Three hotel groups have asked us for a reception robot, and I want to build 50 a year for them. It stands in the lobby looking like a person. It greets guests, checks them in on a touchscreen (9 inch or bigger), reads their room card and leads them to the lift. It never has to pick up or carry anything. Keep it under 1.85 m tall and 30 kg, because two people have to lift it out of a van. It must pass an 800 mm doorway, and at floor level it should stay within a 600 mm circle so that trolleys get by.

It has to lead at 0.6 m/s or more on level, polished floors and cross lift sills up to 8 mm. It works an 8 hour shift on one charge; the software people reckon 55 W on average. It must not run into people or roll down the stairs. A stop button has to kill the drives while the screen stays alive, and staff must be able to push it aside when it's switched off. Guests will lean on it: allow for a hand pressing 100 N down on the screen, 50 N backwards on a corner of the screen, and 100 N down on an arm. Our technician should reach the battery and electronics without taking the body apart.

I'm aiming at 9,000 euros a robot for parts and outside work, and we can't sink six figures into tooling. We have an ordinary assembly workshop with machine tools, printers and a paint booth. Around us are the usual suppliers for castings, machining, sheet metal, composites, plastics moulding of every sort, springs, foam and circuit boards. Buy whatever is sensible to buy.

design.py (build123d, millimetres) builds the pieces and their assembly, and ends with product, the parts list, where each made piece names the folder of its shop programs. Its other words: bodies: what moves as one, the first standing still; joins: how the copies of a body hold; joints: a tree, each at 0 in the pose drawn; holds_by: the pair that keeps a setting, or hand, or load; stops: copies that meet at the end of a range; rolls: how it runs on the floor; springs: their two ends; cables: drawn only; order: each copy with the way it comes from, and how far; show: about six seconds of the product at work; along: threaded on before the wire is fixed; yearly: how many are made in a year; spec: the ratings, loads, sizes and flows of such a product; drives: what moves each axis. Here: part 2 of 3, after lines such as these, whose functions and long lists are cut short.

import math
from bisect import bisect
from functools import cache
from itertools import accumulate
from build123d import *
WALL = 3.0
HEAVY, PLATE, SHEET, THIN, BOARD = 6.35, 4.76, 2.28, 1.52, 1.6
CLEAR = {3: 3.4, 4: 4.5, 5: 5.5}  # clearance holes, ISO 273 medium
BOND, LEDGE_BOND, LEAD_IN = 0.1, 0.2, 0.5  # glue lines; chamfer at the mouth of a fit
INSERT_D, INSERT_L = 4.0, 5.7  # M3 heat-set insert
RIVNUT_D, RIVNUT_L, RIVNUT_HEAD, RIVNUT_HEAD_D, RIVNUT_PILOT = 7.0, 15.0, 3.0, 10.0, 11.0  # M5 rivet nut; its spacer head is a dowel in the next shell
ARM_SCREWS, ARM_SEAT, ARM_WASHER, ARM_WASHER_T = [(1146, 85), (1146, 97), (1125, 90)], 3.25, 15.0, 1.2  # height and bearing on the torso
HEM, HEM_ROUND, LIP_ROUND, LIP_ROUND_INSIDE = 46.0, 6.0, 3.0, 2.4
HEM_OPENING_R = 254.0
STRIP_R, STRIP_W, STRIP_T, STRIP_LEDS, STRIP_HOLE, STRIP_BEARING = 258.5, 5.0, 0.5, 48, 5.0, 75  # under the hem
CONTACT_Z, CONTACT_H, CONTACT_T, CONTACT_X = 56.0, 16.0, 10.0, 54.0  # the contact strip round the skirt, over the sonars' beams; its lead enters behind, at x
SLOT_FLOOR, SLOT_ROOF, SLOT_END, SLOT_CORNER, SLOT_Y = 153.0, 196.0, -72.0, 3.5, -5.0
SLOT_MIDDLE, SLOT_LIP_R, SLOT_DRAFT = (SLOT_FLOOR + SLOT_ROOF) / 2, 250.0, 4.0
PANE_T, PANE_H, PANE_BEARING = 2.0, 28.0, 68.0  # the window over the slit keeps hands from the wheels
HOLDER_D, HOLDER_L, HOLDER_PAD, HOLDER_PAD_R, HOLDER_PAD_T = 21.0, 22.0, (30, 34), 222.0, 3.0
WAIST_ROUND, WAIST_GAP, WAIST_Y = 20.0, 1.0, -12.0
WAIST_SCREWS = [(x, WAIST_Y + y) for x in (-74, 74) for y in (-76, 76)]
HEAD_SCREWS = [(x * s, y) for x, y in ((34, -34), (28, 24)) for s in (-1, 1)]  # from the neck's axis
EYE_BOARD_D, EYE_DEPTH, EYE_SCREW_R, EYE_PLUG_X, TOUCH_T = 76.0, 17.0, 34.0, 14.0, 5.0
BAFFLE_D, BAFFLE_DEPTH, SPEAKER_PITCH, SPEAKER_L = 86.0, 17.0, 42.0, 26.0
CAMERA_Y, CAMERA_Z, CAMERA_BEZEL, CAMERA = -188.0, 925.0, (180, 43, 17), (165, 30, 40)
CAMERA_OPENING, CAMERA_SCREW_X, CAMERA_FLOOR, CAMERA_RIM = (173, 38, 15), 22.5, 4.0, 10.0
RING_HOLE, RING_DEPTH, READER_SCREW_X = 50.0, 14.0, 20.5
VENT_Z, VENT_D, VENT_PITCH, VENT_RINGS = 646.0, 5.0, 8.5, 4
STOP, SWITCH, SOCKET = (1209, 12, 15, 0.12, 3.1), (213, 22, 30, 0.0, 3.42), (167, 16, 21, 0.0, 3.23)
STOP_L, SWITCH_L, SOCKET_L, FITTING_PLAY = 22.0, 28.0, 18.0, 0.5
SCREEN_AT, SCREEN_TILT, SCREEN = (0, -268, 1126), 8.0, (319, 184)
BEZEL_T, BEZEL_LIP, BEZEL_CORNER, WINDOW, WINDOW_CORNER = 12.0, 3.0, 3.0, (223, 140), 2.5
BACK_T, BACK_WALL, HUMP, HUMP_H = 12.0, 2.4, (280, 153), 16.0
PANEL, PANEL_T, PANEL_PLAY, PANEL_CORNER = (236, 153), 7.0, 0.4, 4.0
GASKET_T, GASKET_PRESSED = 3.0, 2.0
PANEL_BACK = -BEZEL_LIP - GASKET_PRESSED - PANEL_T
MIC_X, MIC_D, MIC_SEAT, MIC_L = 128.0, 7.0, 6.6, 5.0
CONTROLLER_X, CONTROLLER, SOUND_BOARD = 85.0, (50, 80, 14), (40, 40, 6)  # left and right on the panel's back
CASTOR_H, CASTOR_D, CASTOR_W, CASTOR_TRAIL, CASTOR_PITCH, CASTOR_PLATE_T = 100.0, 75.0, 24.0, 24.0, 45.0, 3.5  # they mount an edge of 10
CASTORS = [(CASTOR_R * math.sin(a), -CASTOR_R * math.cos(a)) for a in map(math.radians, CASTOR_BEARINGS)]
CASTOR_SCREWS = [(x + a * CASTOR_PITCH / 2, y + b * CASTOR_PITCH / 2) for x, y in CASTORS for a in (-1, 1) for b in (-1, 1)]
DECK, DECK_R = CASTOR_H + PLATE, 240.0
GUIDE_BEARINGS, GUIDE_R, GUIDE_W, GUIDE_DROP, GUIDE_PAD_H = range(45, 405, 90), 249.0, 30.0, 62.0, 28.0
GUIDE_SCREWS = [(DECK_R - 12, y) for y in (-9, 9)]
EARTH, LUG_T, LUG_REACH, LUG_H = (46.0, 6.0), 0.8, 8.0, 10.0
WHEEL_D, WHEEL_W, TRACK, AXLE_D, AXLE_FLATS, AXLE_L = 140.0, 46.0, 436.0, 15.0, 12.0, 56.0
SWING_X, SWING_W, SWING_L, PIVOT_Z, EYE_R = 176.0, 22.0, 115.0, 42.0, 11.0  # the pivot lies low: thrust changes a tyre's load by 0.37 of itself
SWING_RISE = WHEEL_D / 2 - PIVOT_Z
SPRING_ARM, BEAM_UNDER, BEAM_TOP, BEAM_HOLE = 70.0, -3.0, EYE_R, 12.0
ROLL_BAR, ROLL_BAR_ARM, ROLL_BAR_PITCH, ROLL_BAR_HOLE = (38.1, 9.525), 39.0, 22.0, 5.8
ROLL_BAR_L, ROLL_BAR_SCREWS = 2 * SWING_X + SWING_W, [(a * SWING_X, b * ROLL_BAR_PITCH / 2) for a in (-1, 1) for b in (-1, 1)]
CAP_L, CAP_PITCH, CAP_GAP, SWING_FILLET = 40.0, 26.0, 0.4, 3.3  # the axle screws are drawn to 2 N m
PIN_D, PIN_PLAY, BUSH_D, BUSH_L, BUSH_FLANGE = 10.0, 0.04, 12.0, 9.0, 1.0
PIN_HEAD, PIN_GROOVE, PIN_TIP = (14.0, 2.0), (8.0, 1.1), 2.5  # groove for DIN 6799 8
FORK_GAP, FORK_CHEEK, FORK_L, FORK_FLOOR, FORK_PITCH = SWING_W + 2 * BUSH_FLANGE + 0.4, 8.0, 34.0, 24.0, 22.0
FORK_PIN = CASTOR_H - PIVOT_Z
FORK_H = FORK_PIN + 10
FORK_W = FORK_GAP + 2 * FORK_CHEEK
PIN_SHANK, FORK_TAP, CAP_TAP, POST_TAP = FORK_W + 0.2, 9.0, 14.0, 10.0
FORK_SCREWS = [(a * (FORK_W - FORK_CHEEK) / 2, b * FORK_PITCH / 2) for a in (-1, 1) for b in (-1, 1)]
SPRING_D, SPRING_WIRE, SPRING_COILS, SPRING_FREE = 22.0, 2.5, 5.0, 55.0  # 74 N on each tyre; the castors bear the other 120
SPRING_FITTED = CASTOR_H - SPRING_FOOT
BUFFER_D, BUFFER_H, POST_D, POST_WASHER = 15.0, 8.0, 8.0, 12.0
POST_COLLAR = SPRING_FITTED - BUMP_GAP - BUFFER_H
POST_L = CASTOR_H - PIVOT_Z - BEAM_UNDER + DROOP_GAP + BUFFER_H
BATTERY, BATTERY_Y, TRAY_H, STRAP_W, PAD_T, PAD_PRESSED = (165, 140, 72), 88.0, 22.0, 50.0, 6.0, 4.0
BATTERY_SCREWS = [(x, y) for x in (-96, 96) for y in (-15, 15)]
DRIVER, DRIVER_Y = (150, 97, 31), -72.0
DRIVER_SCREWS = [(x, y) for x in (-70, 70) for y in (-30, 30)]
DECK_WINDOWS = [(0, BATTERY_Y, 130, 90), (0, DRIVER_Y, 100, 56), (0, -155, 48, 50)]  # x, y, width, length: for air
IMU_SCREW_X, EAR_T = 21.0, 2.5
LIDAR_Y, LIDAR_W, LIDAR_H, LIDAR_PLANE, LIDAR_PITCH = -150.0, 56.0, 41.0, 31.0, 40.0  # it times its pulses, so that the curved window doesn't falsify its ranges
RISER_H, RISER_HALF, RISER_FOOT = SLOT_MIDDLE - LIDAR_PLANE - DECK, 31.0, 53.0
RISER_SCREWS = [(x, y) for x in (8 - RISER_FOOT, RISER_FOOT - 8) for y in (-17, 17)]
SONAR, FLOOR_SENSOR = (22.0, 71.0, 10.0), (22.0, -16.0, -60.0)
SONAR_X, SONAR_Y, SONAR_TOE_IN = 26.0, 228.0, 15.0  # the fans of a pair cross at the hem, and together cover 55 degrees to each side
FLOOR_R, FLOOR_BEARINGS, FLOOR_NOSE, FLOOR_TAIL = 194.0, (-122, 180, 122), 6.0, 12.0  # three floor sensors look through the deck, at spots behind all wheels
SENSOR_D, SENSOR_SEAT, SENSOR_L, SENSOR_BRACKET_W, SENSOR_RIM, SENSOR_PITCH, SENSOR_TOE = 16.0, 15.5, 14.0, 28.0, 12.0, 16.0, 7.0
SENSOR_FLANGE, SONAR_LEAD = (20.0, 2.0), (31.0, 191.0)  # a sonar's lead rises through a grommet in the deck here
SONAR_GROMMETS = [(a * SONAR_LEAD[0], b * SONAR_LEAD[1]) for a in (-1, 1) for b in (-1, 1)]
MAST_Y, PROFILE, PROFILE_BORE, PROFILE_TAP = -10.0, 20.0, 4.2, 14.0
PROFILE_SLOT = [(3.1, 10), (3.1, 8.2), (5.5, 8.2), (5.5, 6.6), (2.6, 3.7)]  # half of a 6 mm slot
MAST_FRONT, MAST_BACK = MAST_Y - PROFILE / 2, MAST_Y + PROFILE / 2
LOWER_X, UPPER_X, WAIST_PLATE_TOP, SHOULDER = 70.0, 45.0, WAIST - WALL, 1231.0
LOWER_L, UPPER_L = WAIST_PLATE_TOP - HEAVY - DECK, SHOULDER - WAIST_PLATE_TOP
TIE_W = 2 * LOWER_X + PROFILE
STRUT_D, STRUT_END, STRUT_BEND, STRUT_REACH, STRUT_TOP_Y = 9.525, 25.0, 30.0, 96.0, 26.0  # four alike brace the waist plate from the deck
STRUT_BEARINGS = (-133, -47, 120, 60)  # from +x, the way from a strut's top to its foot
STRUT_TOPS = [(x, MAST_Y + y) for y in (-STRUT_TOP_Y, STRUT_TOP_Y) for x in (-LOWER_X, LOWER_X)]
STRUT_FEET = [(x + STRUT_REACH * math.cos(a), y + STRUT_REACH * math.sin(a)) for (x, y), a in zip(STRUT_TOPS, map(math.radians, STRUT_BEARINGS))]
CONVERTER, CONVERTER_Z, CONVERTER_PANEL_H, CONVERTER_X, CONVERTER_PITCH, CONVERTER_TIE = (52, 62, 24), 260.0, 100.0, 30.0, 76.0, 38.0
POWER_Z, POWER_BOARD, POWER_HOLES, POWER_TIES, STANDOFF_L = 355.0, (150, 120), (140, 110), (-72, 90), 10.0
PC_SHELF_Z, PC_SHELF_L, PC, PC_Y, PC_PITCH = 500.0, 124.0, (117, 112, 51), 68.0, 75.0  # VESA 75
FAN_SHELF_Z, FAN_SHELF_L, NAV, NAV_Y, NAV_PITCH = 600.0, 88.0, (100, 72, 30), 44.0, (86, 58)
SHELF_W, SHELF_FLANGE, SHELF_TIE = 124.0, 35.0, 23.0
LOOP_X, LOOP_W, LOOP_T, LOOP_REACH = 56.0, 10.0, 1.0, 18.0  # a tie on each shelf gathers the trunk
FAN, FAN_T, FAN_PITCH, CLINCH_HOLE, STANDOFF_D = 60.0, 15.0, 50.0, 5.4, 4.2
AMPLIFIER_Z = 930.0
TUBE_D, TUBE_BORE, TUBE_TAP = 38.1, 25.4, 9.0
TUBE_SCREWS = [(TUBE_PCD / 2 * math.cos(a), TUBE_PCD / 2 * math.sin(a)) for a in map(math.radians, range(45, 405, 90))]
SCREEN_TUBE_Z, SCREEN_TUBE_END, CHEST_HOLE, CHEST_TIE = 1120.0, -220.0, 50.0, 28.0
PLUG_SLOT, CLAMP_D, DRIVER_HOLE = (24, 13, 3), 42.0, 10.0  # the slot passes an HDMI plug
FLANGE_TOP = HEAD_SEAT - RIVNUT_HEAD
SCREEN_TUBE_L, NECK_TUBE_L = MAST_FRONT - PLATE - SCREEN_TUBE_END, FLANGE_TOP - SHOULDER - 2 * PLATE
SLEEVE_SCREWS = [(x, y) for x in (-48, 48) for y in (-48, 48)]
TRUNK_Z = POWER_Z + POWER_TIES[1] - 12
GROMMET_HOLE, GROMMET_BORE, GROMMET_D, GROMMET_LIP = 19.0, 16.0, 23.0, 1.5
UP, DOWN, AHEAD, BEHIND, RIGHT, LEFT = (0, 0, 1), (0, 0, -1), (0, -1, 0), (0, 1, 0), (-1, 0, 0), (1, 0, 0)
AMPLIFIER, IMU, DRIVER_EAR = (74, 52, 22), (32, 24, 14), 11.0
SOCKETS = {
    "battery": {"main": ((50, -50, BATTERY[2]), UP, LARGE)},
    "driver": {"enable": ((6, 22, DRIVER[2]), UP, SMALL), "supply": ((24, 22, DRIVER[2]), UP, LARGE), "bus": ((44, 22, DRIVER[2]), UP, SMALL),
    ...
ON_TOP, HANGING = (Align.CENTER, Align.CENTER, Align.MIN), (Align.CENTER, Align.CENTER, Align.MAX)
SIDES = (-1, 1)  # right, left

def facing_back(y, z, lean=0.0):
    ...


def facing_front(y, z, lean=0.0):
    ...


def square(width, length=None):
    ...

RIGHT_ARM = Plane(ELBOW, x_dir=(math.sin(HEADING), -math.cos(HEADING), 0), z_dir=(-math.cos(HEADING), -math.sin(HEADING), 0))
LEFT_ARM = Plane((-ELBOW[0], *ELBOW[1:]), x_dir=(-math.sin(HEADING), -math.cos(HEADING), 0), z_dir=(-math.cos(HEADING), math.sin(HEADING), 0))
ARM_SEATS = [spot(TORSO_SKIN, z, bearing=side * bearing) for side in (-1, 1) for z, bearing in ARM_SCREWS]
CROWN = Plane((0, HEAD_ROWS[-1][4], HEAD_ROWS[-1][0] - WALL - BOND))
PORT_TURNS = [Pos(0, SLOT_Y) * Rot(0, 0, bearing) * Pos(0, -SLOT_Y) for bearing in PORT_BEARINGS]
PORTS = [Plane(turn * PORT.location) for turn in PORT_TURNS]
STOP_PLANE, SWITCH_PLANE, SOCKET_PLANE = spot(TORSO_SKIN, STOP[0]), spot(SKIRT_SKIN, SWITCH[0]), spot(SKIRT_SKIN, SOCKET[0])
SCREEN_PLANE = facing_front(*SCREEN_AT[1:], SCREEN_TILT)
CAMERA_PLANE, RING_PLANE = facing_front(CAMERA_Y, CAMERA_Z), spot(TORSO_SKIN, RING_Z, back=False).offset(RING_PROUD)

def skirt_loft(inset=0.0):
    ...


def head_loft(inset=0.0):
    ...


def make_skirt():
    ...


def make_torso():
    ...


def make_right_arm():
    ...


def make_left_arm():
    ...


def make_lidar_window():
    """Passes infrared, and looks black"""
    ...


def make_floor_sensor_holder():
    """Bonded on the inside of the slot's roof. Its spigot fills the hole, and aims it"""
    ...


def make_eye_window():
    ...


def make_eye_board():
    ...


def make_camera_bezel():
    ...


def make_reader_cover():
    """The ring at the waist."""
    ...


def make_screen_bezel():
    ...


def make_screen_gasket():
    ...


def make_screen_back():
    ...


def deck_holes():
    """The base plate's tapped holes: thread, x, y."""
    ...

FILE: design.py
def make_base_plate():
    with BuildPart() as plate:
        with BuildSketch():
            Circle(DECK_R)
            for side in (-1, 1):
                with BuildSketch(mode=Mode.SUBTRACT) as well:
                    with Locations((side * (TRACK / 2 + 6), 0)):
                        Rectangle(WHEEL_W + 20, WHEEL_D + 20)
                    with Locations((side * (SWING_X - 12), 0)):
                        Rectangle(76, 60)
                    fillet(well.vertices(), 6)
                with Locations(*((side * SWING_X + x, y - SWING_L) for x, y in FORK_SCREWS), (side * SWING_X, SPRING_ARM - SWING_L)):
                    Circle(CLEAR[4] / 2, mode=Mode.SUBTRACT)
            for x, y, width, length in DECK_WINDOWS:
                with Locations((x, y)):
                    RectangleRounded(width, length, 7, mode=Mode.SUBTRACT)
            beams = [head.origin + head.z_dir * (CASTOR_H + PLATE / 2 - head.origin.Z) / head.z_dir.Z for head in REAR_FLOOR_HEADS]
            with Locations(*((beam.X, beam.Y) for beam in beams)):
                Circle(SENSOR_D / 2, mode=Mode.SUBTRACT)
            with Locations(*SONAR_GROMMETS):
                Circle(GROMMET_HOLE / 2, mode=Mode.SUBTRACT)
            with Locations((-LOWER_X, MAST_Y), (LOWER_X, MAST_Y), *STRUT_FEET):
                Circle(CLEAR[5] / 2, mode=Mode.SUBTRACT)
            for thread, x, y in deck_holes():
                with Locations((x, y)):
                    Circle(thread / 2, mode=Mode.SUBTRACT)
        extrude(amount=PLATE)
    return plate.part


def swing_arm_outline():
    """From the pivot along x, under the spring and up to the axle's notch."""
    notch, heel = AXLE_D / 2 + 0.1, SWING_RISE + AXLE_FLATS / 2 - CAP_GAP
    seat, front, rear = SWING_RISE - AXLE_FLATS / 2, SWING_L - CAP_L / 2, SWING_L + CAP_L / 2
    with BuildSketch() as outline:
        with BuildLine():
            Polyline((0, -EYE_R), (6, -EYE_R), (16, BEAM_UNDER), (front, BEAM_UNDER), (rear, seat - 12), (rear, heel), (SWING_L + notch, heel), (SWING_L + notch, seat),
                     (SWING_L - notch, seat), (SWING_L - notch, heel), (front, heel), (front, BEAM_TOP), (0, BEAM_TOP))
            ThreePointArc((0, EYE_R), (-EYE_R, 0), (0, -EYE_R))
        make_face()
        fillet([v for v in outline.vertices() if v.X > 0 and v.Y < heel - 1], SWING_FILLET)
    return outline.sketch


def make_swing_arm():
    with BuildPart() as arm:
        extrude(swing_arm_outline(), SWING_W / 2, both=True)
        with Locations(Plane.XY.offset(SWING_W / 2), -Plane.XY.offset(-SWING_W / 2)):
            CounterSinkHole(BUSH_D / 2, BUSH_D / 2 + LEAD_IN, counter_sink_angle=90)
        with Locations(Plane.XZ.offset(CAP_GAP - SWING_RISE - AXLE_FLATS / 2)), Locations((SWING_L - CAP_PITCH / 2, 0), (SWING_L + CAP_PITCH / 2, 0)):
            Hole(2.5, CAP_TAP)
            Hole(2.1, CAP_TAP + 3)
        with Locations(Plane.XZ), Locations((SPRING_ARM, 0)):
            Hole(BEAM_HOLE / 2)
        with Locations(Plane.XZ), Locations((ROLL_BAR_ARM, 0)), GridLocations(ROLL_BAR_PITCH, 0, 2, 1):
            Hole(2.5)
    return arm.part


def make_roll_bar():
    """Screwed under both swing arms, once their pins are in."""
    with BuildPart() as bar:
        Box(ROLL_BAR_L, *ROLL_BAR, align=HANGING)
        with Locations(*ROLL_BAR_SCREWS):
            Hole(ROLL_BAR_HOLE / 2)
    return bar.part


def make_axle_cap():
    with BuildPart() as cap:
        with BuildSketch():
            RectangleRounded(CAP_L + 2, SWING_W, 3)
            with GridLocations(CAP_PITCH, 0, 2, 1):
                Circle(CLEAR[5] / 2, mode=Mode.SUBTRACT)
        extrude(amount=HEAVY)
    return cap.part


def make_pivot_fork():
    with BuildPart() as fork:
        Box(FORK_W, FORK_L, FORK_H, align=ON_TOP)
        with Locations((0, 0, FORK_FLOOR)):
            Box(FORK_GAP, FORK_L, FORK_H, align=ON_TOP, mode=Mode.SUBTRACT)
        with Locations(*(Plane((side * FORK_W / 2, 0, FORK_PIN), z_dir=(side, 0, 0)) for side in SIDES)):
            CounterSinkHole(PIN_D / 2, PIN_D / 2 + LEAD_IN, counter_sink_angle=90)
        with Locations(*FORK_SCREWS):
            Hole(2, FORK_TAP)
            Hole(1.65, FORK_TAP + 3)
    return fork.part


def make_pivot_pin():
    """Its head bears on z = 0, and its shank points down."""
    with BuildPart() as pin:
        Cylinder(PIN_HEAD[0] / 2, PIN_HEAD[1], align=ON_TOP)
        Cylinder((PIN_D - PIN_PLAY) / 2, PIN_SHANK + PIN_GROOVE[1] + PIN_TIP, align=HANGING)
        chamfer(pin.faces().sort_by(Axis.Z)[0].edges(), 0.5)
        with BuildSketch(Plane.XY.offset(-PIN_SHANK)):
            Circle(PIN_D)
            Circle(PIN_GROOVE[0] / 2, mode=Mode.SUBTRACT)
        extrude(amount=-PIN_GROOVE[1], mode=Mode.SUBTRACT)
    return pin.part


def make_spring_post():
    """Hangs from the deck. Its collar guides the spring, and its stem carries a buffer on each side of the arm."""
    with BuildPart() as post:
        Cylinder(BUFFER_D / 2, POST_COLLAR, align=ON_TOP)
        Cylinder(POST_D / 2, POST_L, align=ON_TOP)
        chamfer(post.faces().sort_by(Axis.Z)[-1].edges(), 0.4)
        with Locations((0, 0, 0), (0, 0, POST_L)):
            Hole(2, POST_TAP)
            Hole(1.65, POST_TAP + 3)
    return post.part


def make_wheel_spring():
    with BuildPart() as spring:
        Cylinder(SPRING_D / 2, SPRING_FITTED, align=ON_TOP)
        Hole(SPRING_D / 2 - SPRING_WIRE)
    return spring.part


# Bent pieces: plane of the section, the sheet's middle line in it, thickness, width. The inner radius is one thickness.
def hat(half, height, foot, t):
    return [(-foot, t / 2), (-half, t / 2), (-half, height - t / 2), (half, height - t / 2), (half, t / 2), (foot, t / 2)]


def down_leg(sensor, more=0.0):
    """The point of a sensor bracket's middle line that lies at the sensor, or more beyond it."""
    reach, lean = sensor[1] + math.copysign(more, sensor[1]), math.radians(sensor[2])
    return -reach * math.sin(lean), -SHEET / 2 - reach * math.cos(lean)


def sensor_seat(sensor):
    """The face of a bracket's leg that looks the way its sensor does."""
    return facing_front(*down_leg(sensor), sensor[2]).offset(SHEET / 2)


def sensor_screws(sensor):
    return [(side * SENSOR_PITCH / 2, sensor[0] - SENSOR_TOE) for side in SIDES]


TRAY_HALF = BATTERY[1] / 2 + 2 + THIN / 2
FOLDS = {
    "tray": (Plane.YZ, [(-TRAY_HALF, TRAY_H), (-TRAY_HALF, THIN / 2), (TRAY_HALF, THIN / 2), (TRAY_HALF, TRAY_H)], THIN, 210),
    "strap": (Plane.XZ, hat(BATTERY[0] / 2 + 0.7 + THIN / 2, BATTERY[2] + PAD_PRESSED + THIN, 105, THIN), THIN, STRAP_W),
    "riser": (Plane.XZ, hat(RISER_HALF, RISER_H, RISER_FOOT, SHEET), SHEET, LIDAR_W),
    **{name: (Plane.YZ, [(sensor[0], -SHEET / 2), (0, -SHEET / 2), down_leg(sensor, SENSOR_RIM)], SHEET, SENSOR_BRACKET_W) for name, sensor in (("sonar", SONAR), ("floor", FLOOR_SENSOR))},
    "guide": (Plane.XZ, [(DECK_R - 20, -SHEET / 2), (GUIDE_R - SHEET / 2, -SHEET / 2), (GUIDE_R - SHEET / 2, -GUIDE_DROP)], SHEET, GUIDE_W),
    "pc": (Plane.YZ, [(SHEET / 2, -SHELF_FLANGE), (SHEET / 2, -SHEET / 2), (PC_SHELF_L, -SHEET / 2)], SHEET, SHELF_W),
    "fan": (Plane.YZ, [(SHEET / 2, -SHELF_FLANGE), (SHEET / 2, -SHEET / 2), (FAN_SHELF_L - SHEET / 2, -SHEET / 2),
                       (FAN_SHELF_L - SHEET / 2, VENT_Z - FAN_SHELF_Z + FAN / 2 + 5)], SHEET, SHELF_W)}


def folded(name):
    plane, line, thickness, width = FOLDS[name]
    with BuildPart() as sheet:
        with BuildSketch(plane):
            with BuildLine():
                FilletPolyline(*line, radius=1.5 * thickness)
            trace(line_width=thickness)
        extrude(amount=width / 2, both=True)
    return sheet.part


def make_battery_tray():
    with BuildPart() as tray:
        add(folded("tray"))
        with BuildSketch():
            RectangleRounded(*DECK_WINDOWS[0][2:], 7)
            with Locations(*BATTERY_SCREWS):
                Circle(CLEAR[4] / 2)
        extrude(amount=THIN, mode=Mode.SUBTRACT)
    return tray.part


def make_battery_strap():
    with BuildPart() as strap:
        add(folded("strap"))
        with Locations(*BATTERY_SCREWS):
            Hole(CLEAR[4] / 2, 2 * THIN)
    return strap.part


def make_battery_pad():
    with BuildPart() as pad:
        with BuildSketch():
            RectangleRounded(BATTERY[0] - 15, STRAP_W, 3)
        extrude(amount=PAD_T)
    return pad.part


def make_lidar_riser():
    with BuildPart() as riser:
        add(folded("riser"))
        with Locations(*RISER_SCREWS):
            Hole(CLEAR[4] / 2, 2 * SHEET)
        with Locations(*((x, y, RISER_H) for x, y in square(LIDAR_PITCH))):
            Hole(CLEAR[3] / 2, 2 * SHEET)
    return riser.part


def sensor_bracket(name, sensor):
    with BuildPart() as bracket:
        add(folded(name))
        with Locations(*sensor_screws(sensor)):
            Hole(CLEAR[3] / 2, 2 * SHEET)
        with Locations(sensor_seat(sensor)):
            Hole(SENSOR_SEAT / 2, 2 * SHEET)
    return bracket.part


def make_sonar_bracket():
    return sensor_bracket("sonar", SONAR)


def make_floor_sensor_bracket():
    return sensor_bracket("floor", FLOOR_SENSOR)


def make_hem_bracket():
    """Its origin is the middle of the deck's underside."""
    with BuildPart() as bracket:
        add(folded("guide"))
        with Locations(*GUIDE_SCREWS):
            Hole(CLEAR[4] / 2, 2 * SHEET)
    return bracket.part


def make_hem_pad():
    with BuildPart() as pad:
        with BuildSketch():
            RectangleRounded(GUIDE_W, GUIDE_PAD_H, 3)
        extrude(amount=PAD_T)
    return pad.part


# ================================================================ mast
def slot_profile():
    """20 x 20 aluminium profile with four 6 mm slots."""
    with BuildSketch() as section:
        RectangleRounded(PROFILE, PROFILE, 1.5)
        with PolarLocations(0, 4):
            Polygon(*PROFILE_SLOT[::-1], *((-x, y) for x, y in PROFILE_SLOT), align=None, mode=Mode.SUBTRACT)
        Circle(PROFILE_BORE / 2, mode=Mode.SUBTRACT)
    return section.sketch


def upright(length):
    with BuildPart() as bar:
        extrude(slot_profile(), length)
        with Locations((0, 0, 0), (0, 0, length)):
            Hole(2.5, PROFILE_TAP)
    return bar.part


def make_lower_upright():
    return upright(LOWER_L)


def make_upper_upright():
    return upright(UPPER_L)


def strut_line():
    """From the foot, up and along x to the top."""
    return [(0, 0, 0), (0, 0, STRUT_END), (STRUT_REACH, 0, LOWER_L - STRUT_END), (STRUT_REACH, 0, LOWER_L)]


def make_strut():
    with BuildPart() as strut:
        with BuildLine():
            FilletPolyline(*strut_line(), radius=STRUT_BEND)
        with BuildSketch():
            Circle(STRUT_D / 2)
        sweep()
        with Locations(*strut_line()[::3]):
            Hole(2.5, PROFILE_TAP)
            Hole(2.1, PROFILE_TAP + 3)
    return strut.part


def make_converter_panel():
    with BuildPart() as panel:
        with BuildSketch():
            RectangleRounded(TIE_W, CONVERTER_PANEL_H, 6)
            with Locations(*square(2 * LOWER_X, 2 * CONVERTER_TIE)):
                Circle(CLEAR[5] / 2, mode=Mode.SUBTRACT)
            with Locations(*square(2 * CONVERTER_X, CONVERTER_PITCH)):
                Circle(CLINCH_HOLE / 2, mode=Mode.SUBTRACT)
        extrude(amount=SHEET)
    return panel.part


def make_power_panel():
    low, high = POWER_TIES
    with BuildPart() as panel:
        with BuildSketch():
            with Locations((0, (low + high) / 2)):
                RectangleRounded(TIE_W, high - low + 24, 6)
            with Locations((0, TRUNK_Z - POWER_Z)):  # the trunk passes here
                RectangleRounded(112, 28, 10, mode=Mode.SUBTRACT)
            RectangleRounded(96, 80, 10, mode=Mode.SUBTRACT)
            with Locations(*((x, y) for x in (-LOWER_X, LOWER_X) for y in POWER_TIES)):
                Circle(CLEAR[5] / 2, mode=Mode.SUBTRACT)
            with Locations(*square(*POWER_HOLES)):
                Circle(STANDOFF_D / 2, mode=Mode.SUBTRACT)
        extrude(amount=SHEET)
    return panel.part


def make_power_board():
    with BuildPart() as board:
        Box(*POWER_BOARD, BOARD, align=ON_TOP)
        with Locations(*square(*POWER_HOLES)):
            Hole(1.6)
    return board.part


def shelf_blank(name):
    """A bent shelf. Its flange has two ears that reach the uprights, and two slots for the cable tie."""
    with BuildPart() as shelf:
        add(folded(name))
        with BuildSketch(facing_back(0, -SHELF_TIE)):
            RectangleRounded(TIE_W, 2 * (SHELF_FLANGE - SHELF_TIE), 4)
        extrude(amount=SHEET)
        with BuildSketch(facing_back(0, -SHELF_TIE)):
            with GridLocations(2 * LOWER_X, 0, 2, 1):
                Circle(CLEAR[5] / 2)
            with GridLocations(2 * LOOP_X - LOOP_T, 0, 2, 1):
                SlotOverall(LOOP_W + 4, 3.5, rotation=90)
        extrude(amount=SHEET, mode=Mode.SUBTRACT)
    return shelf.part


def make_computer_shelf():
    with BuildPart() as shelf:
        add(shelf_blank("pc"))
        with Locations((0, PC_Y)):
            Hole(35, 2 * SHEET)
            with Locations(*square(PC_PITCH)):
                Hole(CLEAR[4] / 2, 2 * SHEET)
    return shelf.part


def make_fan_shelf():
    height = VENT_Z - FAN_SHELF_Z
    with BuildPart() as shelf:
        add(shelf_blank("fan"))
        with Locations((0, NAV_Y)):
            Hole(22, 2 * SHEET)
            with Locations(*square(*NAV_PITCH)):
                Hole(CLEAR[3] / 2, 2 * SHEET)
        with BuildSketch(facing_back(FAN_SHELF_L, height)):
            Circle(FAN / 2 - 2)
            with Locations(*square(FAN_PITCH)):
                Circle(CLINCH_HOLE / 2)
            for side in (-1, 1):  # the fan's flange narrows with the skirt
                Polygon(*[(side * SHELF_W / 2, 16 - height), (side * SHELF_W / 2, FAN / 2 + 5), (side * (FAN / 2 + 5), FAN / 2 + 5)][::side], align=None)
        extrude(amount=-SHEET, mode=Mode.SUBTRACT)
    return shelf.part


def make_waist_plate():
    half = [(62, -54), (62, -88), (86, -88), (86, 88), (58, 88), (58, 68)]
    with BuildPart() as plate:
        with BuildSketch() as outline:
            with Locations((0, WAIST_Y)):
                Polygon(*half, *((-x, y) for x, y in half[::-1]), align=None)
            fillet(outline.vertices(), 8)
            with Locations((0, MAST_Y + 8)):  # the trunk passes here
                RectangleRounded(62, 84, 12, mode=Mode.SUBTRACT)
            with Locations(*((side * x, MAST_Y) for x in (LOWER_X, UPPER_X) for side in (-1, 1)), *STRUT_TOPS, *WAIST_SCREWS):
                Circle(CLEAR[5] / 2, mode=Mode.SUBTRACT)
        extrude(amount=HEAVY)
    return plate.part


def tube_holes(slot=False):
    """The way for the leads, and the screw holes, where a plate meets a tube's end."""
    with BuildSketch() as holes:
        RectangleRounded(*PLUG_SLOT) if slot else Circle(GROMMET_HOLE / 2)
        with Locations(*TUBE_SCREWS):
            Circle(CLEAR[4] / 2)
    return holes.sketch


def make_chest_plate():
    """Two fingers butt on the shoulder plate and set its height."""
    with BuildPart() as plate:
        with BuildSketch():
            RectangleRounded(2 * UPPER_X + PROFILE, 2 * CHEST_TIE + PROFILE, 6)
            with GridLocations(2 * UPPER_X, 0, 2, 1):
                Rectangle(PROFILE, SHOULDER - SCREEN_TUBE_Z, align=(Align.CENTER, Align.MIN))
            add(tube_holes(slot=True), mode=Mode.SUBTRACT)
            with Locations(*square(2 * UPPER_X, 2 * CHEST_TIE)):
                Circle(CLEAR[5] / 2, mode=Mode.SUBTRACT)
        extrude(amount=PLATE)
    return plate.part


def make_clamp_plate():
    """Spreads the screen tube's screws over the plastic."""
    with BuildPart() as plate:
        with BuildSketch():
            Circle(CLAMP_D / 2)
            add(tube_holes(slot=True), mode=Mode.SUBTRACT)
        extrude(amount=PLATE)
    return plate.part


def make_shoulder_plate():
    with BuildPart() as plate:
        with BuildSketch():
            RectangleRounded(116, 116, 12)
            add(tube_holes(), mode=Mode.SUBTRACT)
            with GridLocations(2 * UPPER_X, 0, 2, 1):
                Circle(CLEAR[5] / 2, mode=Mode.SUBTRACT)
            with Locations(*SLEEVE_SCREWS):
                Circle(2, mode=Mode.SUBTRACT)
            with Locations(*HEAD_SCREWS):  # the head's screws and their driver pass here
                Circle(DRIVER_HOLE / 2, mode=Mode.SUBTRACT)
        extrude(amount=PLATE)
    return plate.part


def make_head_flange():
    with BuildPart() as flange:
        with BuildSketch():
            with Locations((0, -5)):
                RectangleRounded(86, 76, 10)
            add(tube_holes(), mode=Mode.SUBTRACT)
            with Locations(*HEAD_SCREWS):
                Circle(CLEAR[5] / 2, mode=Mode.SUBTRACT)
        extrude(amount=PLATE)
    return flange.part


def tube(length):
    with BuildPart() as pipe:
        Cylinder(TUBE_D / 2, length, align=ON_TOP)
        Hole(TUBE_BORE / 2)
        with Locations((0, 0, 0), (0, 0, length)), Locations(*TUBE_SCREWS):
            Hole(2, TUBE_TAP)
            Hole(1.65, TUBE_TAP + 3)
    return pipe.part


def make_neck_tube():
    return tube(NECK_TUBE_L)


def make_screen_tube():
    return tube(SCREEN_TUBE_L)


# ================================================================ bought parts
def cap_screw(d, length):
    with BuildPart() as screw:
        Cylinder(d / 2, length, align=HANGING)
        Cylinder({3: 5.5, 4: 7, 5: 8.5}[d] / 2, d, align=ON_TOP)
        with BuildSketch(Plane.XY.offset(d)):
            RegularPolygon({3: 2.5, 4: 3, 5: 4}[d] / 2, 6, major_radius=False)
        extrude(amount=-0.55 * d, mode=Mode.SUBTRACT)
    return screw.part


def button_screw(d, length):
    with BuildPart() as screw:
        Cylinder(d / 2, length, align=HANGING)
        Cone(0.95 * d, 0.45 * d, 0.55 * d, align=ON_TOP)
        with BuildSketch(Plane.XY.offset(0.55 * d)):
            RegularPolygon((d + 1) / 4, 6, major_radius=False)
        extrude(amount=-0.35 * d, mode=Mode.SUBTRACT)
    return screw.part


def countersunk_screw(d, length):
    with BuildPart() as screw:
        Cylinder(d / 2, length, align=HANGING)
        Cone(d / 2, 1.12 * d, 0.62 * d, align=HANGING)
        with BuildSketch():
            RegularPolygon((d + 1) / 4, 6, major_radius=False)
        extrude(amount=-0.4 * d, mode=Mode.SUBTRACT)
    return screw.part


def tapping_screw(d, length):
    with BuildPart() as screw:
        Cylinder(d / 2, length, align=HANGING)
        Cylinder(0.95 * d, 0.83 * d, align=ON_TOP)
    return screw.part


def sleeve(bore, *steps):
    """A round part from steps of diameter, bottom and top: washer, bush, insert, buffer."""
    with BuildPart() as part:
        for diameter, bottom, top in steps:
            with Locations((0, 0, bottom)):
                Cylinder(diameter / 2, top - bottom, align=ON_TOP)
        if bore:
            Hole(bore / 2)
    return part.part


def make_e_clip():
    with BuildPart() as clip:
        with BuildSketch():
            Circle(8)
            Circle(PIN_GROOVE[0] / 2, mode=Mode.SUBTRACT)
            Rectangle(8, 6.6, align=(Align.MIN, Align.CENTER), mode=Mode.SUBTRACT)
        extrude(amount=1)
    return clip.part


def make_slot_nut():
    """z = 0 is the profile's face. Its sprung ball bears on the slot's floor, and keeps it where it is put."""
    half, ball = [(2.9, -0.6), (2.9, -1.8), (4.9, -1.8), (4.9, -3.5), (3.3, -5.2)], 1.5
    with BuildPart() as nut:
        with BuildSketch(Plane.XZ.offset(5)):
            Polygon(*half[::-1], *((-x, z) for x, z in half), align=None)
        extrude(amount=-13)
        with Locations((0, 5.5, PROFILE_SLOT[-1][1] - PROFILE / 2 + ball)):
            Sphere(ball)
        Hole(2.5)
    return nut.part


def make_hub_stator():
    """Axle and winding; the axle points to -z, and its flats face y."""
    with BuildPart() as stator:
        Cylinder(AXLE_D / 2, AXLE_L, align=HANGING)
        with Locations((0, 0, SWING_X + SWING_W / 2 + 0.2 - TRACK / 2)):
            with GridLocations(0, AXLE_FLATS + 4, 1, 2):
                Box(AXLE_D, 4, AXLE_L, align=HANGING, mode=Mode.SUBTRACT)
        Cylinder(AXLE_D / 2, WHEEL_W / 2 - 4, align=ON_TOP)
        Cylinder(50, 24)
    return stator.part


def make_hub_rotor():
    with BuildPart() as rotor:
        Cylinder(57, WHEEL_W - 2)
        chamfer(rotor.edges().filter_by(GeomType.CIRCLE), 2)
        Cylinder(50.6, 28, mode=Mode.SUBTRACT)
        with Locations((0, 0, WHEEL_W / 2 - 3.8)):
            Cylinder(AXLE_D / 2 + 0.03, WHEEL_W, align=HANGING, mode=Mode.SUBTRACT)
        with Locations((0, 0, WHEEL_W / 2 - 1)), PolarLocations(34, 6):
            Hole(9, 2)
    return rotor.part


def make_drive_tyre():
    with BuildPart() as tyre:
        Cylinder(WHEEL_D / 2, WHEEL_W)
        fillet(tyre.edges().filter_by(GeomType.CIRCLE), 8)
        Hole(57)
    return tyre.part


def make_castor_plate():
    with BuildPart() as plate:
        with BuildSketch():
            RectangleRounded(CASTOR_PITCH + 13, CASTOR_PITCH + 13, 6)
            with Locations(*square(CASTOR_PITCH)):
                Circle(CLEAR[4] / 2, mode=Mode.SUBTRACT)
        extrude(amount=-CASTOR_PLATE_T)
        add(sleeve(0, (46, -8, 0), (10, -16, -8), (16, -18.1, -16)))
    return plate.part


def make_castor_fork():
    axle = Vector(0, CASTOR_TRAIL, CASTOR_D / 2 - CASTOR_H)
    with BuildPart() as fork:
        with BuildSketch(Plane.YZ):
            Polygon((-16, -12), (axle.Y - 9, axle.Z - 8), (axle.Y + 9, axle.Z - 8), (axle.Y + 9, axle.Z + 8), (16, -12), align=None)
        extrude(amount=CASTOR_W / 2 + 2.5, both=True)
        with Locations((0, 0, -15.95)):
            Box(CASTOR_W + 0.4, 100, 100, align=HANGING, mode=Mode.SUBTRACT)
        add(sleeve(0, (46, -15.95, -8.05)))
        Hole(5.04, 17)
        with Locations(Plane(axle, z_dir=(1, 0, 0))):
            Cylinder(4, CASTOR_W + 8)
    return fork.part


def make_castor_roller():
    with BuildPart() as roller:
        Cylinder(CASTOR_D / 2, CASTOR_W)
        fillet(roller.edges().filter_by(GeomType.CIRCLE), 6)
        Hole(4.04)
    return roller.part


def cased_unit(name, size, ears=None, holes=(), hole=0.0, tapped=0.0, fins=0):
    """A box that stands on z = 0, with a flange of that size, or with blind tapped holes in its floor."""
    with BuildPart() as unit:
        with BuildSketch():
            RectangleRounded(*size[:2], 5)
        extrude(amount=size[2])
        if fins:
            with Locations((0, 0, size[2])), GridLocations(size[0] / (fins + 1), 0, fins, 1):
                Box(3, size[1] - 12, 4, align=HANGING, mode=Mode.SUBTRACT)
        if ears:
            with BuildSketch():
                RectangleRounded(*ears[:2], 3)
            extrude(amount=ears[2])
        if holes:
            with Locations(*holes):
                Hole(hole / 2, tapped or None)
        for place, way, (width, height) in SOCKETS[name].values():
            with BuildSketch(Plane(place, x_dir=BEHIND if way[0] else LEFT, z_dir=way).offset(-1)):
                RectangleRounded(width + 2, height + 2, 1)
                Rectangle(width, height, mode=Mode.SUBTRACT)
            extrude(amount=4)
    return unit.part


def make_lidar():
    with BuildPart() as lidar:
        with BuildSketch():
            RectangleRounded(LIDAR_W, LIDAR_W, 8)
        extrude(amount=23)
        Cylinder(LIDAR_W / 2 - 6, LIDAR_H, align=ON_TOP)
        fillet(lidar.faces().sort_by(Axis.Z)[-1].edges(), 3)
        with Locations(*square(LIDAR_PITCH)):
            Hole(1.5, 6)
    return lidar.part


def make_fan():
    with BuildPart() as fan:
        with BuildSketch():
            RectangleRounded(FAN, FAN, 4)
            Circle(FAN / 2 - 1.5, mode=Mode.SUBTRACT)
            Circle(13)
            with PolarLocations(20.5, 7):
                Rectangle(19, 4, rotation=15)
            with Locations(*square(FAN_PITCH)):
                Circle(CLEAR[4] / 2, mode=Mode.SUBTRACT)
        extrude(amount=FAN_T)
    return fan.part

def make_speaker():
    """Its flange bears on z = 0, and its magnet stands above."""
    with BuildPart() as speaker:
        with BuildSketch():
            RectangleRounded(SPEAKER_PITCH + 11, SPEAKER_PITCH + 11, 6)
            with Locations(*square(SPEAKER_PITCH)):
                Circle(CLEAR[3] / 2, mode=Mode.SUBTRACT)
        extrude(amount=2)
        Cone(25, 17, 13, align=ON_TOP)
        Cylinder(19, SPEAKER_L, align=ON_TOP)
        Cone(22, 8, 8, align=ON_TOP, mode=Mode.SUBTRACT)
    return speaker.part


def make_depth_camera():
    width, height, depth = CAMERA
    with BuildPart() as camera:
        with BuildSketch():
            RectangleRounded(width, height, 11.6)
        extrude(amount=-depth)
        with Locations((-38, 0), (14, 0), (38, 0)):  # projector, colour lens, infrared lens
            Hole(6.5, 0.8)
            Hole(3.5, 2)
        with Locations((-CAMERA_SCREW_X, 0, -depth), (CAMERA_SCREW_X, 0, -depth)):
            Hole(1.5, 5)
    return camera.part


def make_card_reader():
    with BuildPart() as reader:
        Cylinder(RING_HOLE / 2 - 1, BOARD, align=ON_TOP)
        Box(20, 24, 5, align=ON_TOP)
        with Locations((-READER_SCREW_X, 0), (READER_SCREW_X, 0)):
            Hole(1.3)
    return reader.part


def make_touchscreen():
    with BuildPart() as screen:
        with BuildSketch():
            RectangleRounded(*PANEL, PANEL_CORNER)
        extrude(amount=-PANEL_T)
        with Locations((CONTROLLER_X, 0, -PANEL_T)):
            Box(*CONTROLLER, align=HANGING)
    return screen.part


def make_sound_board():
    with BuildPart() as board:
        Box(*SOUND_BOARD[:2], BOARD, align=HANGING)
        Box(SOUND_BOARD[0], SOUND_BOARD[1] - 8, SOUND_BOARD[2], align=HANGING)
    return board.part


def make_touch_pad():
    with BuildPart() as pad:
        with Locations((0, 0, -TOUCH_T)):
            Cylinder(20, 10, align=ON_TOP)
        add(CROWN.location.inverse() * Pos(0, 0, -BOND) * head_loft(WALL), mode=Mode.INTERSECT)
    return pad.part


def make_light_strip():
    with BuildPart() as strip:
        with BuildSketch():
            Circle(STRIP_R + STRIP_W / 2)
            Circle(STRIP_R - STRIP_W / 2, mode=Mode.SUBTRACT)
        extrude(amount=-STRIP_T)
        with Locations((0, 0, -STRIP_T)), PolarLocations(STRIP_R, STRIP_LEDS, 180 / STRIP_LEDS):
            Box(2.8, 3.5, 0.8, align=HANGING)
    return strip.part


def make_contact_strip():
    """Follows the skirt's skin all round."""
    with BuildPart() as strip:
        with Locations((0, 0, CONTACT_Z)):
            Cylinder(HEM_OPENING_R + 50, CONTACT_H, align=ON_TOP)
        add(skirt_loft(-LEDGE_BOND - CONTACT_T), mode=Mode.INTERSECT)
        add(skirt_loft(-LEDGE_BOND), mode=Mode.SUBTRACT)
    return strip.part


def make_cable_tie():
    """Round the trunk and a shelf's flange, whose front is y = 0."""
    with BuildPart() as tie:
        with BuildSketch(), Locations((0, (SHEET - LOOP_REACH) / 2)):
            RectangleRounded(2 * LOOP_X, LOOP_REACH + SHEET + 2 * LOOP_T, 1 + LOOP_T)
            RectangleRounded(2 * (LOOP_X - LOOP_T), LOOP_REACH + SHEET, 1, mode=Mode.SUBTRACT)
        extrude(amount=LOOP_W / 2, both=True)
    return tie.part


def make_earth_lug():
    with BuildPart() as lug:
        with BuildSketch():
            SlotCenterPoint((LUG_REACH / 2, 0), (0, 0), 8)
            Circle(2.15, mode=Mode.SUBTRACT)
        extrude(amount=LUG_T)
        with Locations((LUG_REACH, 0)):
            Cylinder(2.2, LUG_H, align=ON_TOP)
        with Locations((LUG_REACH, 0, LUG_H)):
            Hole(1.4, LUG_H - LUG_T)
    return lug.part


def panel_fitting(fitting, height, length, bore=0.0):
    """A button or socket: flange on z = 0, threaded barrel below."""
    with BuildPart() as body:
        add(sleeve(0, (fitting[1], -length, 0), (fitting[2], 0, 2), (fitting[2] - 2 if height > 4 else fitting[1] - 3, 2, height)))
        fillet(body.faces().sort_by(Axis.Z)[-1].edges(), 0.8 if height < 4 else 3)
        if bore:
            Hole(bore / 2, 10)
    return body.part


def panel_nut(fitting):
    with BuildPart() as nut:
        with BuildSketch():
            RegularPolygon(fitting[1] / 2 + 1.5, 6, major_radius=False)
            Circle(fitting[1] / 2, mode=Mode.SUBTRACT)
        extrude(amount=-3)
    return nut.part


# ================================================================ places
FLIP = Rot(180, 0, 0)
SONARS = [Rot(0, 0, end) * Pos(side * SONAR_X, -SONAR_Y, CASTOR_H) * Rot(0, 0, -side * SONAR_TOE_IN) for end in (0, 180) for side in SIDES]
FLOOR_BRACKETS = [Rot(0, 0, bearing) * Pos(0, -FLOOR_R, DECK + SHEET) for bearing in FLOOR_BEARINGS]
SONAR_HEADS = [Plane(place * sensor_seat(SONAR).location) for place in SONARS]
FRONT_FLOOR_HEADS = [port.offset(-HOLDER_L) for port in PORTS]
REAR_FLOOR_HEADS = [Plane(place * sensor_seat(FLOOR_SENSOR).offset(-SHEET).location) for place in FLOOR_BRACKETS]
SENSOR_SCREWS = [*(place * Pos(x, y, -SHEET) * FLIP for place in SONARS for x, y in sensor_screws(SONAR)),
                 *(place * Pos(x, y) for place in FLOOR_BRACKETS for x, y in sensor_screws(FLOOR_SENSOR))]
GUIDES = [Rot(0, 0, bearing) * Pos(0, 0, CASTOR_H) for bearing in GUIDE_BEARINGS]
MICS = [Pos(side * MIC_X, BACK_WALL - SCREEN[1] / 2, -BEZEL_T - (BACK_T - BACK_WALL) / 2) * Rot(-90, 0, 0) for side in SIDES]
PIVOTS = [Plane((side * SWING_X, -SWING_L, PIVOT_Z), x_dir=(0, 1, 0), z_dir=(1, 0, 0)).location for side in SIDES]
ROLL_BAR_SEAT = Pos(0, ROLL_BAR_ARM - SWING_L, PIVOT_Z + BEAM_UNDER)
HUBS = [Plane((side * TRACK / 2, 0, WHEEL_D / 2), x_dir=(0, 1, 0), z_dir=(side, 0, 0)).location for side in SIDES]
POSTS = [Pos(side * SWING_X, SPRING_ARM - SWING_L, CASTOR_H) * FLIP for side in SIDES]
CAPS = [Pos(side * SWING_X, 0, WHEEL_D / 2 + AXLE_FLATS / 2) * Rot(0, 0, 90) for side in SIDES]
SWIVELS = [Pos(x, y, CASTOR_H) for x, y in CASTORS]
ROLLERS = [Pos(x, y + CASTOR_TRAIL, CASTOR_D / 2) * Rot(0, 90, 0) for x, y in CASTORS]
TRAY, RISER = Pos(0, BATTERY_Y, DECK), Pos(0, LIDAR_Y, DECK)
CONVERTER_PANEL, POWER_PANEL = facing_front(MAST_FRONT, CONVERTER_Z).location, facing_back(MAST_BACK, POWER_Z).location
PC_SHELF, FAN_SHELF = Pos(0, MAST_BACK, PC_SHELF_Z), Pos(0, MAST_BACK, FAN_SHELF_Z)
FAN_SEAT = facing_back(MAST_BACK + FAN_SHELF_L, VENT_Z).location
UNITS = {"battery": TRAY * Pos(0, 0, THIN), "driver": Pos(0, DRIVER_Y, DECK), "inertial": Pos(0, 0, DECK), "pc": PC_SHELF * Pos(0, PC_Y), "navigator": FAN_SHELF * Pos(0, NAV_Y),
         "converter 19 V": CONVERTER_PANEL * Pos(CONVERTER_X, 0, SHEET), "converter 12 V": CONVERTER_PANEL * Pos(-CONVERTER_X, 0, SHEET),
         "amplifier": facing_back(MAST_BACK, AMPLIFIER_Z).location}
CHEST = facing_front(MAST_FRONT, SCREEN_TUBE_Z).location
HEAD_FOOT, SCREEN_FACE = Pos(0, MAST_Y, FLANGE_TOP), SCREEN_PLANE.location
# Where sheet parts are screwed to the uprights' slots: the lower front, the lower back, the upper back, the upper front.
FRONT_TIES = [CONVERTER_PANEL * Pos(x, y) for x, y in square(2 * LOWER_X, 2 * CONVERTER_TIE)]
BACK_TIES = [facing_back(MAST_BACK, z).location * Pos(side * LOWER_X, 0)
             for z in (*(POWER_Z + y for y in POWER_TIES), PC_SHELF_Z - SHELF_TIE, FAN_SHELF_Z - SHELF_TIE) for side in SIDES]
AMPLIFIER_TIES = [UNITS["amplifier"] * Pos(side * UPPER_X, 0) for side in SIDES]
CHEST_TIES = [CHEST * Pos(x, y) for x, y in square(2 * UPPER_X, 2 * CHEST_TIE)]


def up(height):
    return Pos(0, 0, height)


if __name__ == "__main__":
    m3x6, m4x8, m5x8, m5x10, m5x16_button = button_screw(3, 6), button_screw(4, 8), button_screw(5, 8), button_screw(5, 10), button_screw(5, 16)
    m3x16, m4x12, m4x16, m4x20, m5x16, m5x20 = cap_screw(3, 16), cap_screw(4, 12), cap_screw(4, 16), cap_screw(4, 20), cap_screw(5, 16), cap_screw(5, 20)
    m3x8, m3x10, st22, st29 = button_screw(3, 8), countersunk_screw(3, 10), tapping_screw(2.2, 6.5), tapping_screw(2.9, 9.5)
    insert, clinch = sleeve(3, (INSERT_D, -INSERT_L, 0)), sleeve(4, (CLINCH_HOLE, -0.9, 0), (7.9, 0, 2))
    standoff, rivnut = sleeve(3, (STANDOFF_D, 0, STANDOFF_L)), sleeve(5, (RIVNUT_HEAD_D, 0, RIVNUT_HEAD), (RIVNUT_D, RIVNUT_HEAD, RIVNUT_L))
    post_washer, arm_washer, slot_nut = sleeve(4.3, (POST_WASHER, 0, 1)), sleeve(5.3, (ARM_WASHER, -ARM_WASHER_T, 0)), make_slot_nut()
    bush, buffer = sleeve(PIN_D + 0.02, (18, 0, BUSH_FLANGE), (BUSH_D, BUSH_FLANGE - BUSH_L, 0)), sleeve(0.96 * POST_D, (BUFFER_D, 0, BUFFER_H))
    castor_plate, castor_fork, roller = make_castor_plate(), make_castor_fork(), make_castor_roller()
    stator, rotor, tyre = make_hub_stator(), make_hub_rotor(), make_drive_tyre()
    swing_arm, axle_cap, fork, pin, e_clip = make_swing_arm(), make_axle_cap(), make_pivot_fork(), make_pivot_pin(), make_e_clip()
    post, spring = make_spring_post(), make_wheel_spring()
    sonar_bracket, sonar = make_sonar_bracket(), sleeve(0, (SENSOR_FLANGE[0], 0, SENSOR_FLANGE[1]), (SENSOR_D, -SENSOR_L, 0))
    floor_bracket, floor_holder = make_floor_sensor_bracket(), make_floor_sensor_holder()
    floor_sensor = sleeve(0, (SENSOR_FLANGE[0], -SENSOR_FLANGE[1], 0), (SENSOR_D, -FLOOR_TAIL, FLOOR_NOSE))
    hem_bracket, hem_pad, cable_tie = make_hem_bracket(), make_hem_pad(), make_cable_tie()
    lower_upright, upper_upright, strut = make_lower_upright(), make_upper_upright(), make_strut()
    converter = cased_unit("converter", CONVERTER, (30, CONVERTER_PITCH + 12, EAR_T), [(0, side * CONVERTER_PITCH / 2) for side in SIDES], CLEAR[4], fins=6)
    eye_window, eye_board, speaker, microphone = make_eye_window(), make_eye_board(), make_speaker(), sleeve(0, (MIC_D, 0, MIC_L))
    grommet = sleeve(GROMMET_BORE, (GROMMET_D, -GROMMET_LIP, 0), (GROMMET_HOLE, 0, PLATE), (GROMMET_D, PLATE, PLATE + GROMMET_LIP))
    under_deck = up(CASTOR_H) * FLIP

    assembly = Compound(children=[
        up(CASTOR_H) * make_base_plate(),  # Base plate-1
        *[place * castor_plate for place in SWIVELS],  # Castor plate
        *[place * castor_fork for place in SWIVELS],  # Castor fork
        *[place * roller for place in ROLLERS],  # Castor roller
        *[Pos(x, y, CASTOR_H - CASTOR_PLATE_T) * FLIP * m4x8 for x, y in CASTOR_SCREWS],  # Castor screw, thread lock
        *[place * sonar_bracket for place in SONARS],  # Sonar bracket
        *[head * sonar for head in SONAR_HEADS],  # Ultrasonic sensor
        *[place * floor_bracket for place in FLOOR_BRACKETS],  # Floor sensor bracket
        *[head * floor_sensor for head in (*FRONT_FLOOR_HEADS, *REAR_FLOOR_HEADS)],  # Floor sensor
        *[place * m3x6 for place in SENSOR_SCREWS],  # Sensor screw, thread lock
        *[place * hem_bracket for place in GUIDES],  # Hem bracket
        *[place * Plane.YZ.offset(GUIDE_R).location * Pos(0, GUIDE_PAD_H / 2 - GUIDE_DROP) * hem_pad for place in GUIDES],  # Hem pad
        *[place * Pos(x, y, -SHEET) * FLIP * m4x8 for place in GUIDES for x, y in GUIDE_SCREWS],  # Bracket screw, thread lock
        Pos(*EARTH, DECK) * make_earth_lug(),  # Earth lug-1
        Pos(*EARTH, DECK + LUG_T) * sleeve(4.3, (9, 0, 0.8)),  # Earth washer-1
        Pos(*EARTH, DECK + LUG_T + 0.8) * m4x8,  # Earth screw-1
        *[Pos(side * SWING_X, -SWING_L) * under_deck * fork for side in SIDES],  # Pivot fork
        *[Pos(side * SWING_X + x, y - SWING_L, DECK) * m4x12 for side in SIDES for x, y in FORK_SCREWS],  # Fork screw, thread lock
        *[place * swing_arm for place in PIVOTS],  # Swing arm
        *[place * turn * up(SWING_W / 2) * bush for place in PIVOTS for turn in (Rot(), FLIP)],  # Pivot bush
        *[place * turn * up(FORK_W / 2) * pin for place, turn in zip(PIVOTS, (Rot(), FLIP))],  # Pivot pin
        *[place * Rot(0, 0, 90) * turn * up(FORK_W / 2 + 0.25) * e_clip for place, turn in zip(PIVOTS, (FLIP, Rot()))],  # Pin clip
        ROLL_BAR_SEAT * make_roll_bar(),  # Roll bar-1
        *[ROLL_BAR_SEAT * Pos(x, y, -ROLL_BAR[1]) * FLIP * m5x20 for x, y in ROLL_BAR_SCREWS],  # Roll bar screw, thread lock
        *[place * post for place in POSTS],  # Spring post
        *[place * FLIP * up(PLATE) * m4x12 for place in POSTS],  # Post screw, thread lock
        *[place * up(POST_COLLAR) * buffer for place in POSTS],  # Bump buffer
        *[place * FLIP * up(-SPRING_FITTED) * spring for place in POSTS],  # Wheel spring
        *[place * up(POST_L - BUFFER_H) * buffer for place in POSTS],  # Droop buffer
        *[place * up(POST_L) * post_washer for place in POSTS],  # Buffer washer
        *[place * up(POST_L + 1) * m4x8 for place in POSTS],  # Buffer screw, thread lock
        *[place * stator for place in HUBS],  # Hub motor stator
        *[place * rotor for place in HUBS],  # Hub motor rotor
        *[place * tyre for place in HUBS],  # Drive tyre
        *[place * axle_cap for place in CAPS],  # Axle cap
        *[place * Pos(side * CAP_PITCH / 2, 0, HEAVY) * m5x16 for place in CAPS for side in SIDES],  # Axle screw, thread lock
        TRAY * make_battery_tray(),  # Battery tray-1
        UNITS["battery"] * cased_unit("battery", BATTERY),  # Battery-1
        TRAY * up(THIN + BATTERY[2] + PAD_PRESSED - PAD_T) * make_battery_pad(),  # Battery pad-1
        TRAY * up(THIN) * make_battery_strap(),  # Battery strap-1
        *[TRAY * Pos(x, y, 2 * THIN) * m4x8 for x, y in BATTERY_SCREWS],  # Strap screw, thread lock
        UNITS["driver"] * cased_unit("driver", (DRIVER[0] - 2 * DRIVER_EAR, *DRIVER[1:]), (*DRIVER[:2], EAR_T), DRIVER_SCREWS, CLEAR[4], fins=12),  # Motor driver-1
        *[Pos(x, DRIVER_Y + y, DECK + EAR_T) * m4x8 for x, y in DRIVER_SCREWS],  # Driver screw, thread lock
        UNITS["inertial"] * cased_unit("inertial", IMU, (52, 16, 2), [(-IMU_SCREW_X, 0), (IMU_SCREW_X, 0)], CLEAR[3]),  # Inertial sensor-1
        *[Pos(side * IMU_SCREW_X, 0, DECK + 2) * m3x6 for side in SIDES],  # Inertial sensor screw
        RISER * make_lidar_riser(),  # Lidar riser-1
        RISER * up(RISER_H) * make_lidar(),  # Lidar-1
        *[RISER * Pos(x, y, RISER_H - SHEET) * FLIP * m3x6 for x, y in square(LIDAR_PITCH)],  # Lidar screw
        *[RISER * Pos(x, y, SHEET) * m4x8 for x, y in RISER_SCREWS],  # Riser screw, thread lock

        *[Pos(side * LOWER_X, MAST_Y, DECK) * lower_upright for side in SIDES],  # Lower upright
        *[Pos(side * UPPER_X, MAST_Y, WAIST_PLATE_TOP) * upper_upright for side in SIDES],  # Upper upright
        *[Pos(side * x, MAST_Y) * end * m5x16 for x, end in ((LOWER_X, under_deck), (LOWER_X, up(WAIST_PLATE_TOP)),
          (UPPER_X, up(WAIST_PLATE_TOP - HEAVY) * FLIP), (UPPER_X, up(SHOULDER + PLATE))) for side in SIDES],  # Mast screw, thread lock
        *[Pos(x, y, DECK) * Rot(0, 0, bearing + 180) * strut for (x, y), bearing in zip(STRUT_FEET, STRUT_BEARINGS)],  # Strut
        *[Pos(x, y) * end * m5x16 for places, end in ((STRUT_TOPS, up(WAIST_PLATE_TOP)), (STRUT_FEET, under_deck)) for x, y in places],  # Strut screw, thread lock
        *[place * slot_nut for place in (*FRONT_TIES, *BACK_TIES, *AMPLIFIER_TIES, *CHEST_TIES)],  # Slot nut
        *[place * up(SHEET) * m5x8 for place in (*FRONT_TIES, *BACK_TIES, *AMPLIFIER_TIES)],  # Slot screw, thread lock
        CONVERTER_PANEL * make_converter_panel(),  # Converter panel-1
        *[CONVERTER_PANEL * Pos(x, y) * FLIP * clinch for x, y in square(2 * CONVERTER_X, CONVERTER_PITCH)],  # Converter nut
        UNITS["converter 19 V"] * converter,  # Converter 19 V-1
        UNITS["converter 12 V"] * converter,  # Converter 12 V-1
        *[CONVERTER_PANEL * Pos(x, y, SHEET + EAR_T) * m4x8 for x, y in square(2 * CONVERTER_X, CONVERTER_PITCH)],  # Converter screw
        POWER_PANEL * make_power_panel(),  # Power panel-1
        *[POWER_PANEL * Pos(x, y) * standoff for x, y in square(*POWER_HOLES)],  # Board standoff
        POWER_PANEL * up(STANDOFF_L) * make_power_board(),  # Power board-1
        *[POWER_PANEL * Pos(x, y, STANDOFF_L + BOARD) * m3x6 for x, y in square(*POWER_HOLES)],  # Board screw
        PC_SHELF * make_computer_shelf(),  # Computer shelf-1
        UNITS["pc"] * cased_unit("pc", PC, None, square(PC_PITCH), 4, 8),  # Mini PC-1
        *[PC_SHELF * Pos(x, PC_Y + y, -SHEET) * FLIP * m4x8 for x, y in square(PC_PITCH)],  # PC screw
        FAN_SHELF * make_fan_shelf(),  # Fan shelf-1
        UNITS["navigator"] * cased_unit("navigator", NAV, None, square(*NAV_PITCH), 3, 6, fins=10),  # Navigation computer-1
        *[FAN_SHELF * Pos(x, NAV_Y + y, -SHEET) * FLIP * m3x6 for x, y in square(*NAV_PITCH)],  # Navigation screw
        FAN_SEAT * make_fan(),  # Fan-1
        *[FAN_SEAT * Pos(x, y, -SHEET) * FLIP * clinch for x, y in square(FAN_PITCH)],  # Fan nut
        *[FAN_SEAT * Pos(x, y, FAN_T) * m4x20 for x, y in square(FAN_PITCH)],  # Fan screw
        *[shelf * up(-SHELF_TIE) * cable_tie for shelf in (PC_SHELF, FAN_SHELF)],  # Cable tie
        up(WAIST_PLATE_TOP - HEAVY) * make_waist_plate(),  # Waist plate-1
        UNITS["amplifier"] * cased_unit("amplifier", AMPLIFIER, (2 * UPPER_X + 16, 24, SHEET), [(-UPPER_X, 0), (UPPER_X, 0)], CLEAR[5], fins=8),  # Amplifier-1
        CHEST * make_chest_plate(),  # Chest plate-1
        *[place * up(PLATE) * m5x10 for place in CHEST_TIES],  # Chest screw, thread lock

        Pos() * make_skirt(),  # Skirt-1
        up(HEM - BOND / 2) * make_light_strip(),  # Floor light strip-1
        Pos() * make_contact_strip(),  # Contact strip-1
        Pos(0, SLOT_Y, SLOT_MIDDLE) * Rot(0, 0, -90 - PANE_BEARING) * make_lidar_window(),  # Lidar window-1
        *[turn * floor_holder for turn in PORT_TURNS],  # Floor sensor holder
        SWITCH_PLANE * up(SWITCH[3]) * panel_fitting(SWITCH, 3.5, SWITCH_L),  # Power switch-1
        SWITCH_PLANE * up(-SWITCH[4]) * panel_nut(SWITCH),  # Switch nut-1
        SOCKET_PLANE * up(SOCKET[3]) * panel_fitting(SOCKET, 3.5, SOCKET_L, bore=9),  # Charging socket-1
        SOCKET_PLANE * up(-SOCKET[4]) * panel_nut(SOCKET),  # Socket nut-1
        Pos() * make_torso(),  # Torso-1
        *[Pos(x, y, WAIST_PLATE_TOP) * rivnut for x, y in WAIST_SCREWS],  # Waist nut
        *[Pos(x, y, WAIST_PLATE_TOP - HEAVY) * FLIP * m5x20 for x, y in WAIST_SCREWS],  # Waist screw, thread lock
        RIGHT_ARM * make_right_arm(),  # Right arm-1
        LEFT_ARM * make_left_arm(),  # Left arm-1
        *[seat * up(BOND - RIVNUT_HEAD) * rivnut for seat in ARM_SEATS],  # Arm nut
        *[seat * up(-ARM_SEAT) * arm_washer for seat in ARM_SEATS],  # Arm washer
        *[seat * up(-ARM_SEAT - ARM_WASHER_T) * FLIP * m5x16_button for seat in ARM_SEATS],  # Arm screw, thread lock
        STOP_PLANE * up(STOP[3]) * panel_fitting(STOP, 9, STOP_L),  # Stop button-1
        STOP_PLANE * up(-STOP[4]) * panel_nut(STOP),  # Stop nut-1
        CAMERA_PLANE * make_camera_bezel(),  # Camera bezel-1
        CAMERA_PLANE * up(-1) * make_depth_camera(),  # Depth camera-1
        *[CAMERA_PLANE * Pos(side * CAMERA_SCREW_X, 0, -1 - CAMERA[2] - CAMERA_FLOOR) * FLIP * m3x8 for side in SIDES],  # Camera screw
        RING_PLANE * make_reader_cover(),  # Reader cover-1
        RING_PLANE * up(-RING_DEPTH) * FLIP * make_card_reader(),  # Card reader-1
        *[RING_PLANE * Pos(side * READER_SCREW_X, 0, -RING_DEPTH - BOARD) * FLIP * st22 for side in SIDES],  # Reader screw

        CHEST * up(PLATE) * make_screen_tube(),  # Screen tube-1
        *[CHEST * FLIP * Pos(x, y) * m4x12 for x, y in TUBE_SCREWS],  # Screen tube screw, thread lock
        CHEST * up(2 * PLATE + SCREEN_TUBE_L) * make_clamp_plate(),  # Clamp plate-1
        *[CHEST * Pos(x, y, 3 * PLATE + SCREEN_TUBE_L) * m4x16 for x, y in TUBE_SCREWS],  # Clamp screw, thread lock
        SCREEN_FACE * make_screen_back(),  # Screen back-1
        *[SCREEN_FACE * place * microphone for place in MICS],  # Microphone
        SCREEN_FACE * make_screen_bezel(),  # Screen bezel-1
        SCREEN_FACE * up(-BEZEL_LIP - GASKET_T) * make_screen_gasket(),  # Screen gasket-1
        SCREEN_FACE * up(-BEZEL_LIP - GASKET_PRESSED) * make_touchscreen(),  # Touchscreen-1
        SCREEN_FACE * Pos(-CONTROLLER_X, 0, PANEL_BACK) * make_sound_board(),  # Microphone interface-1
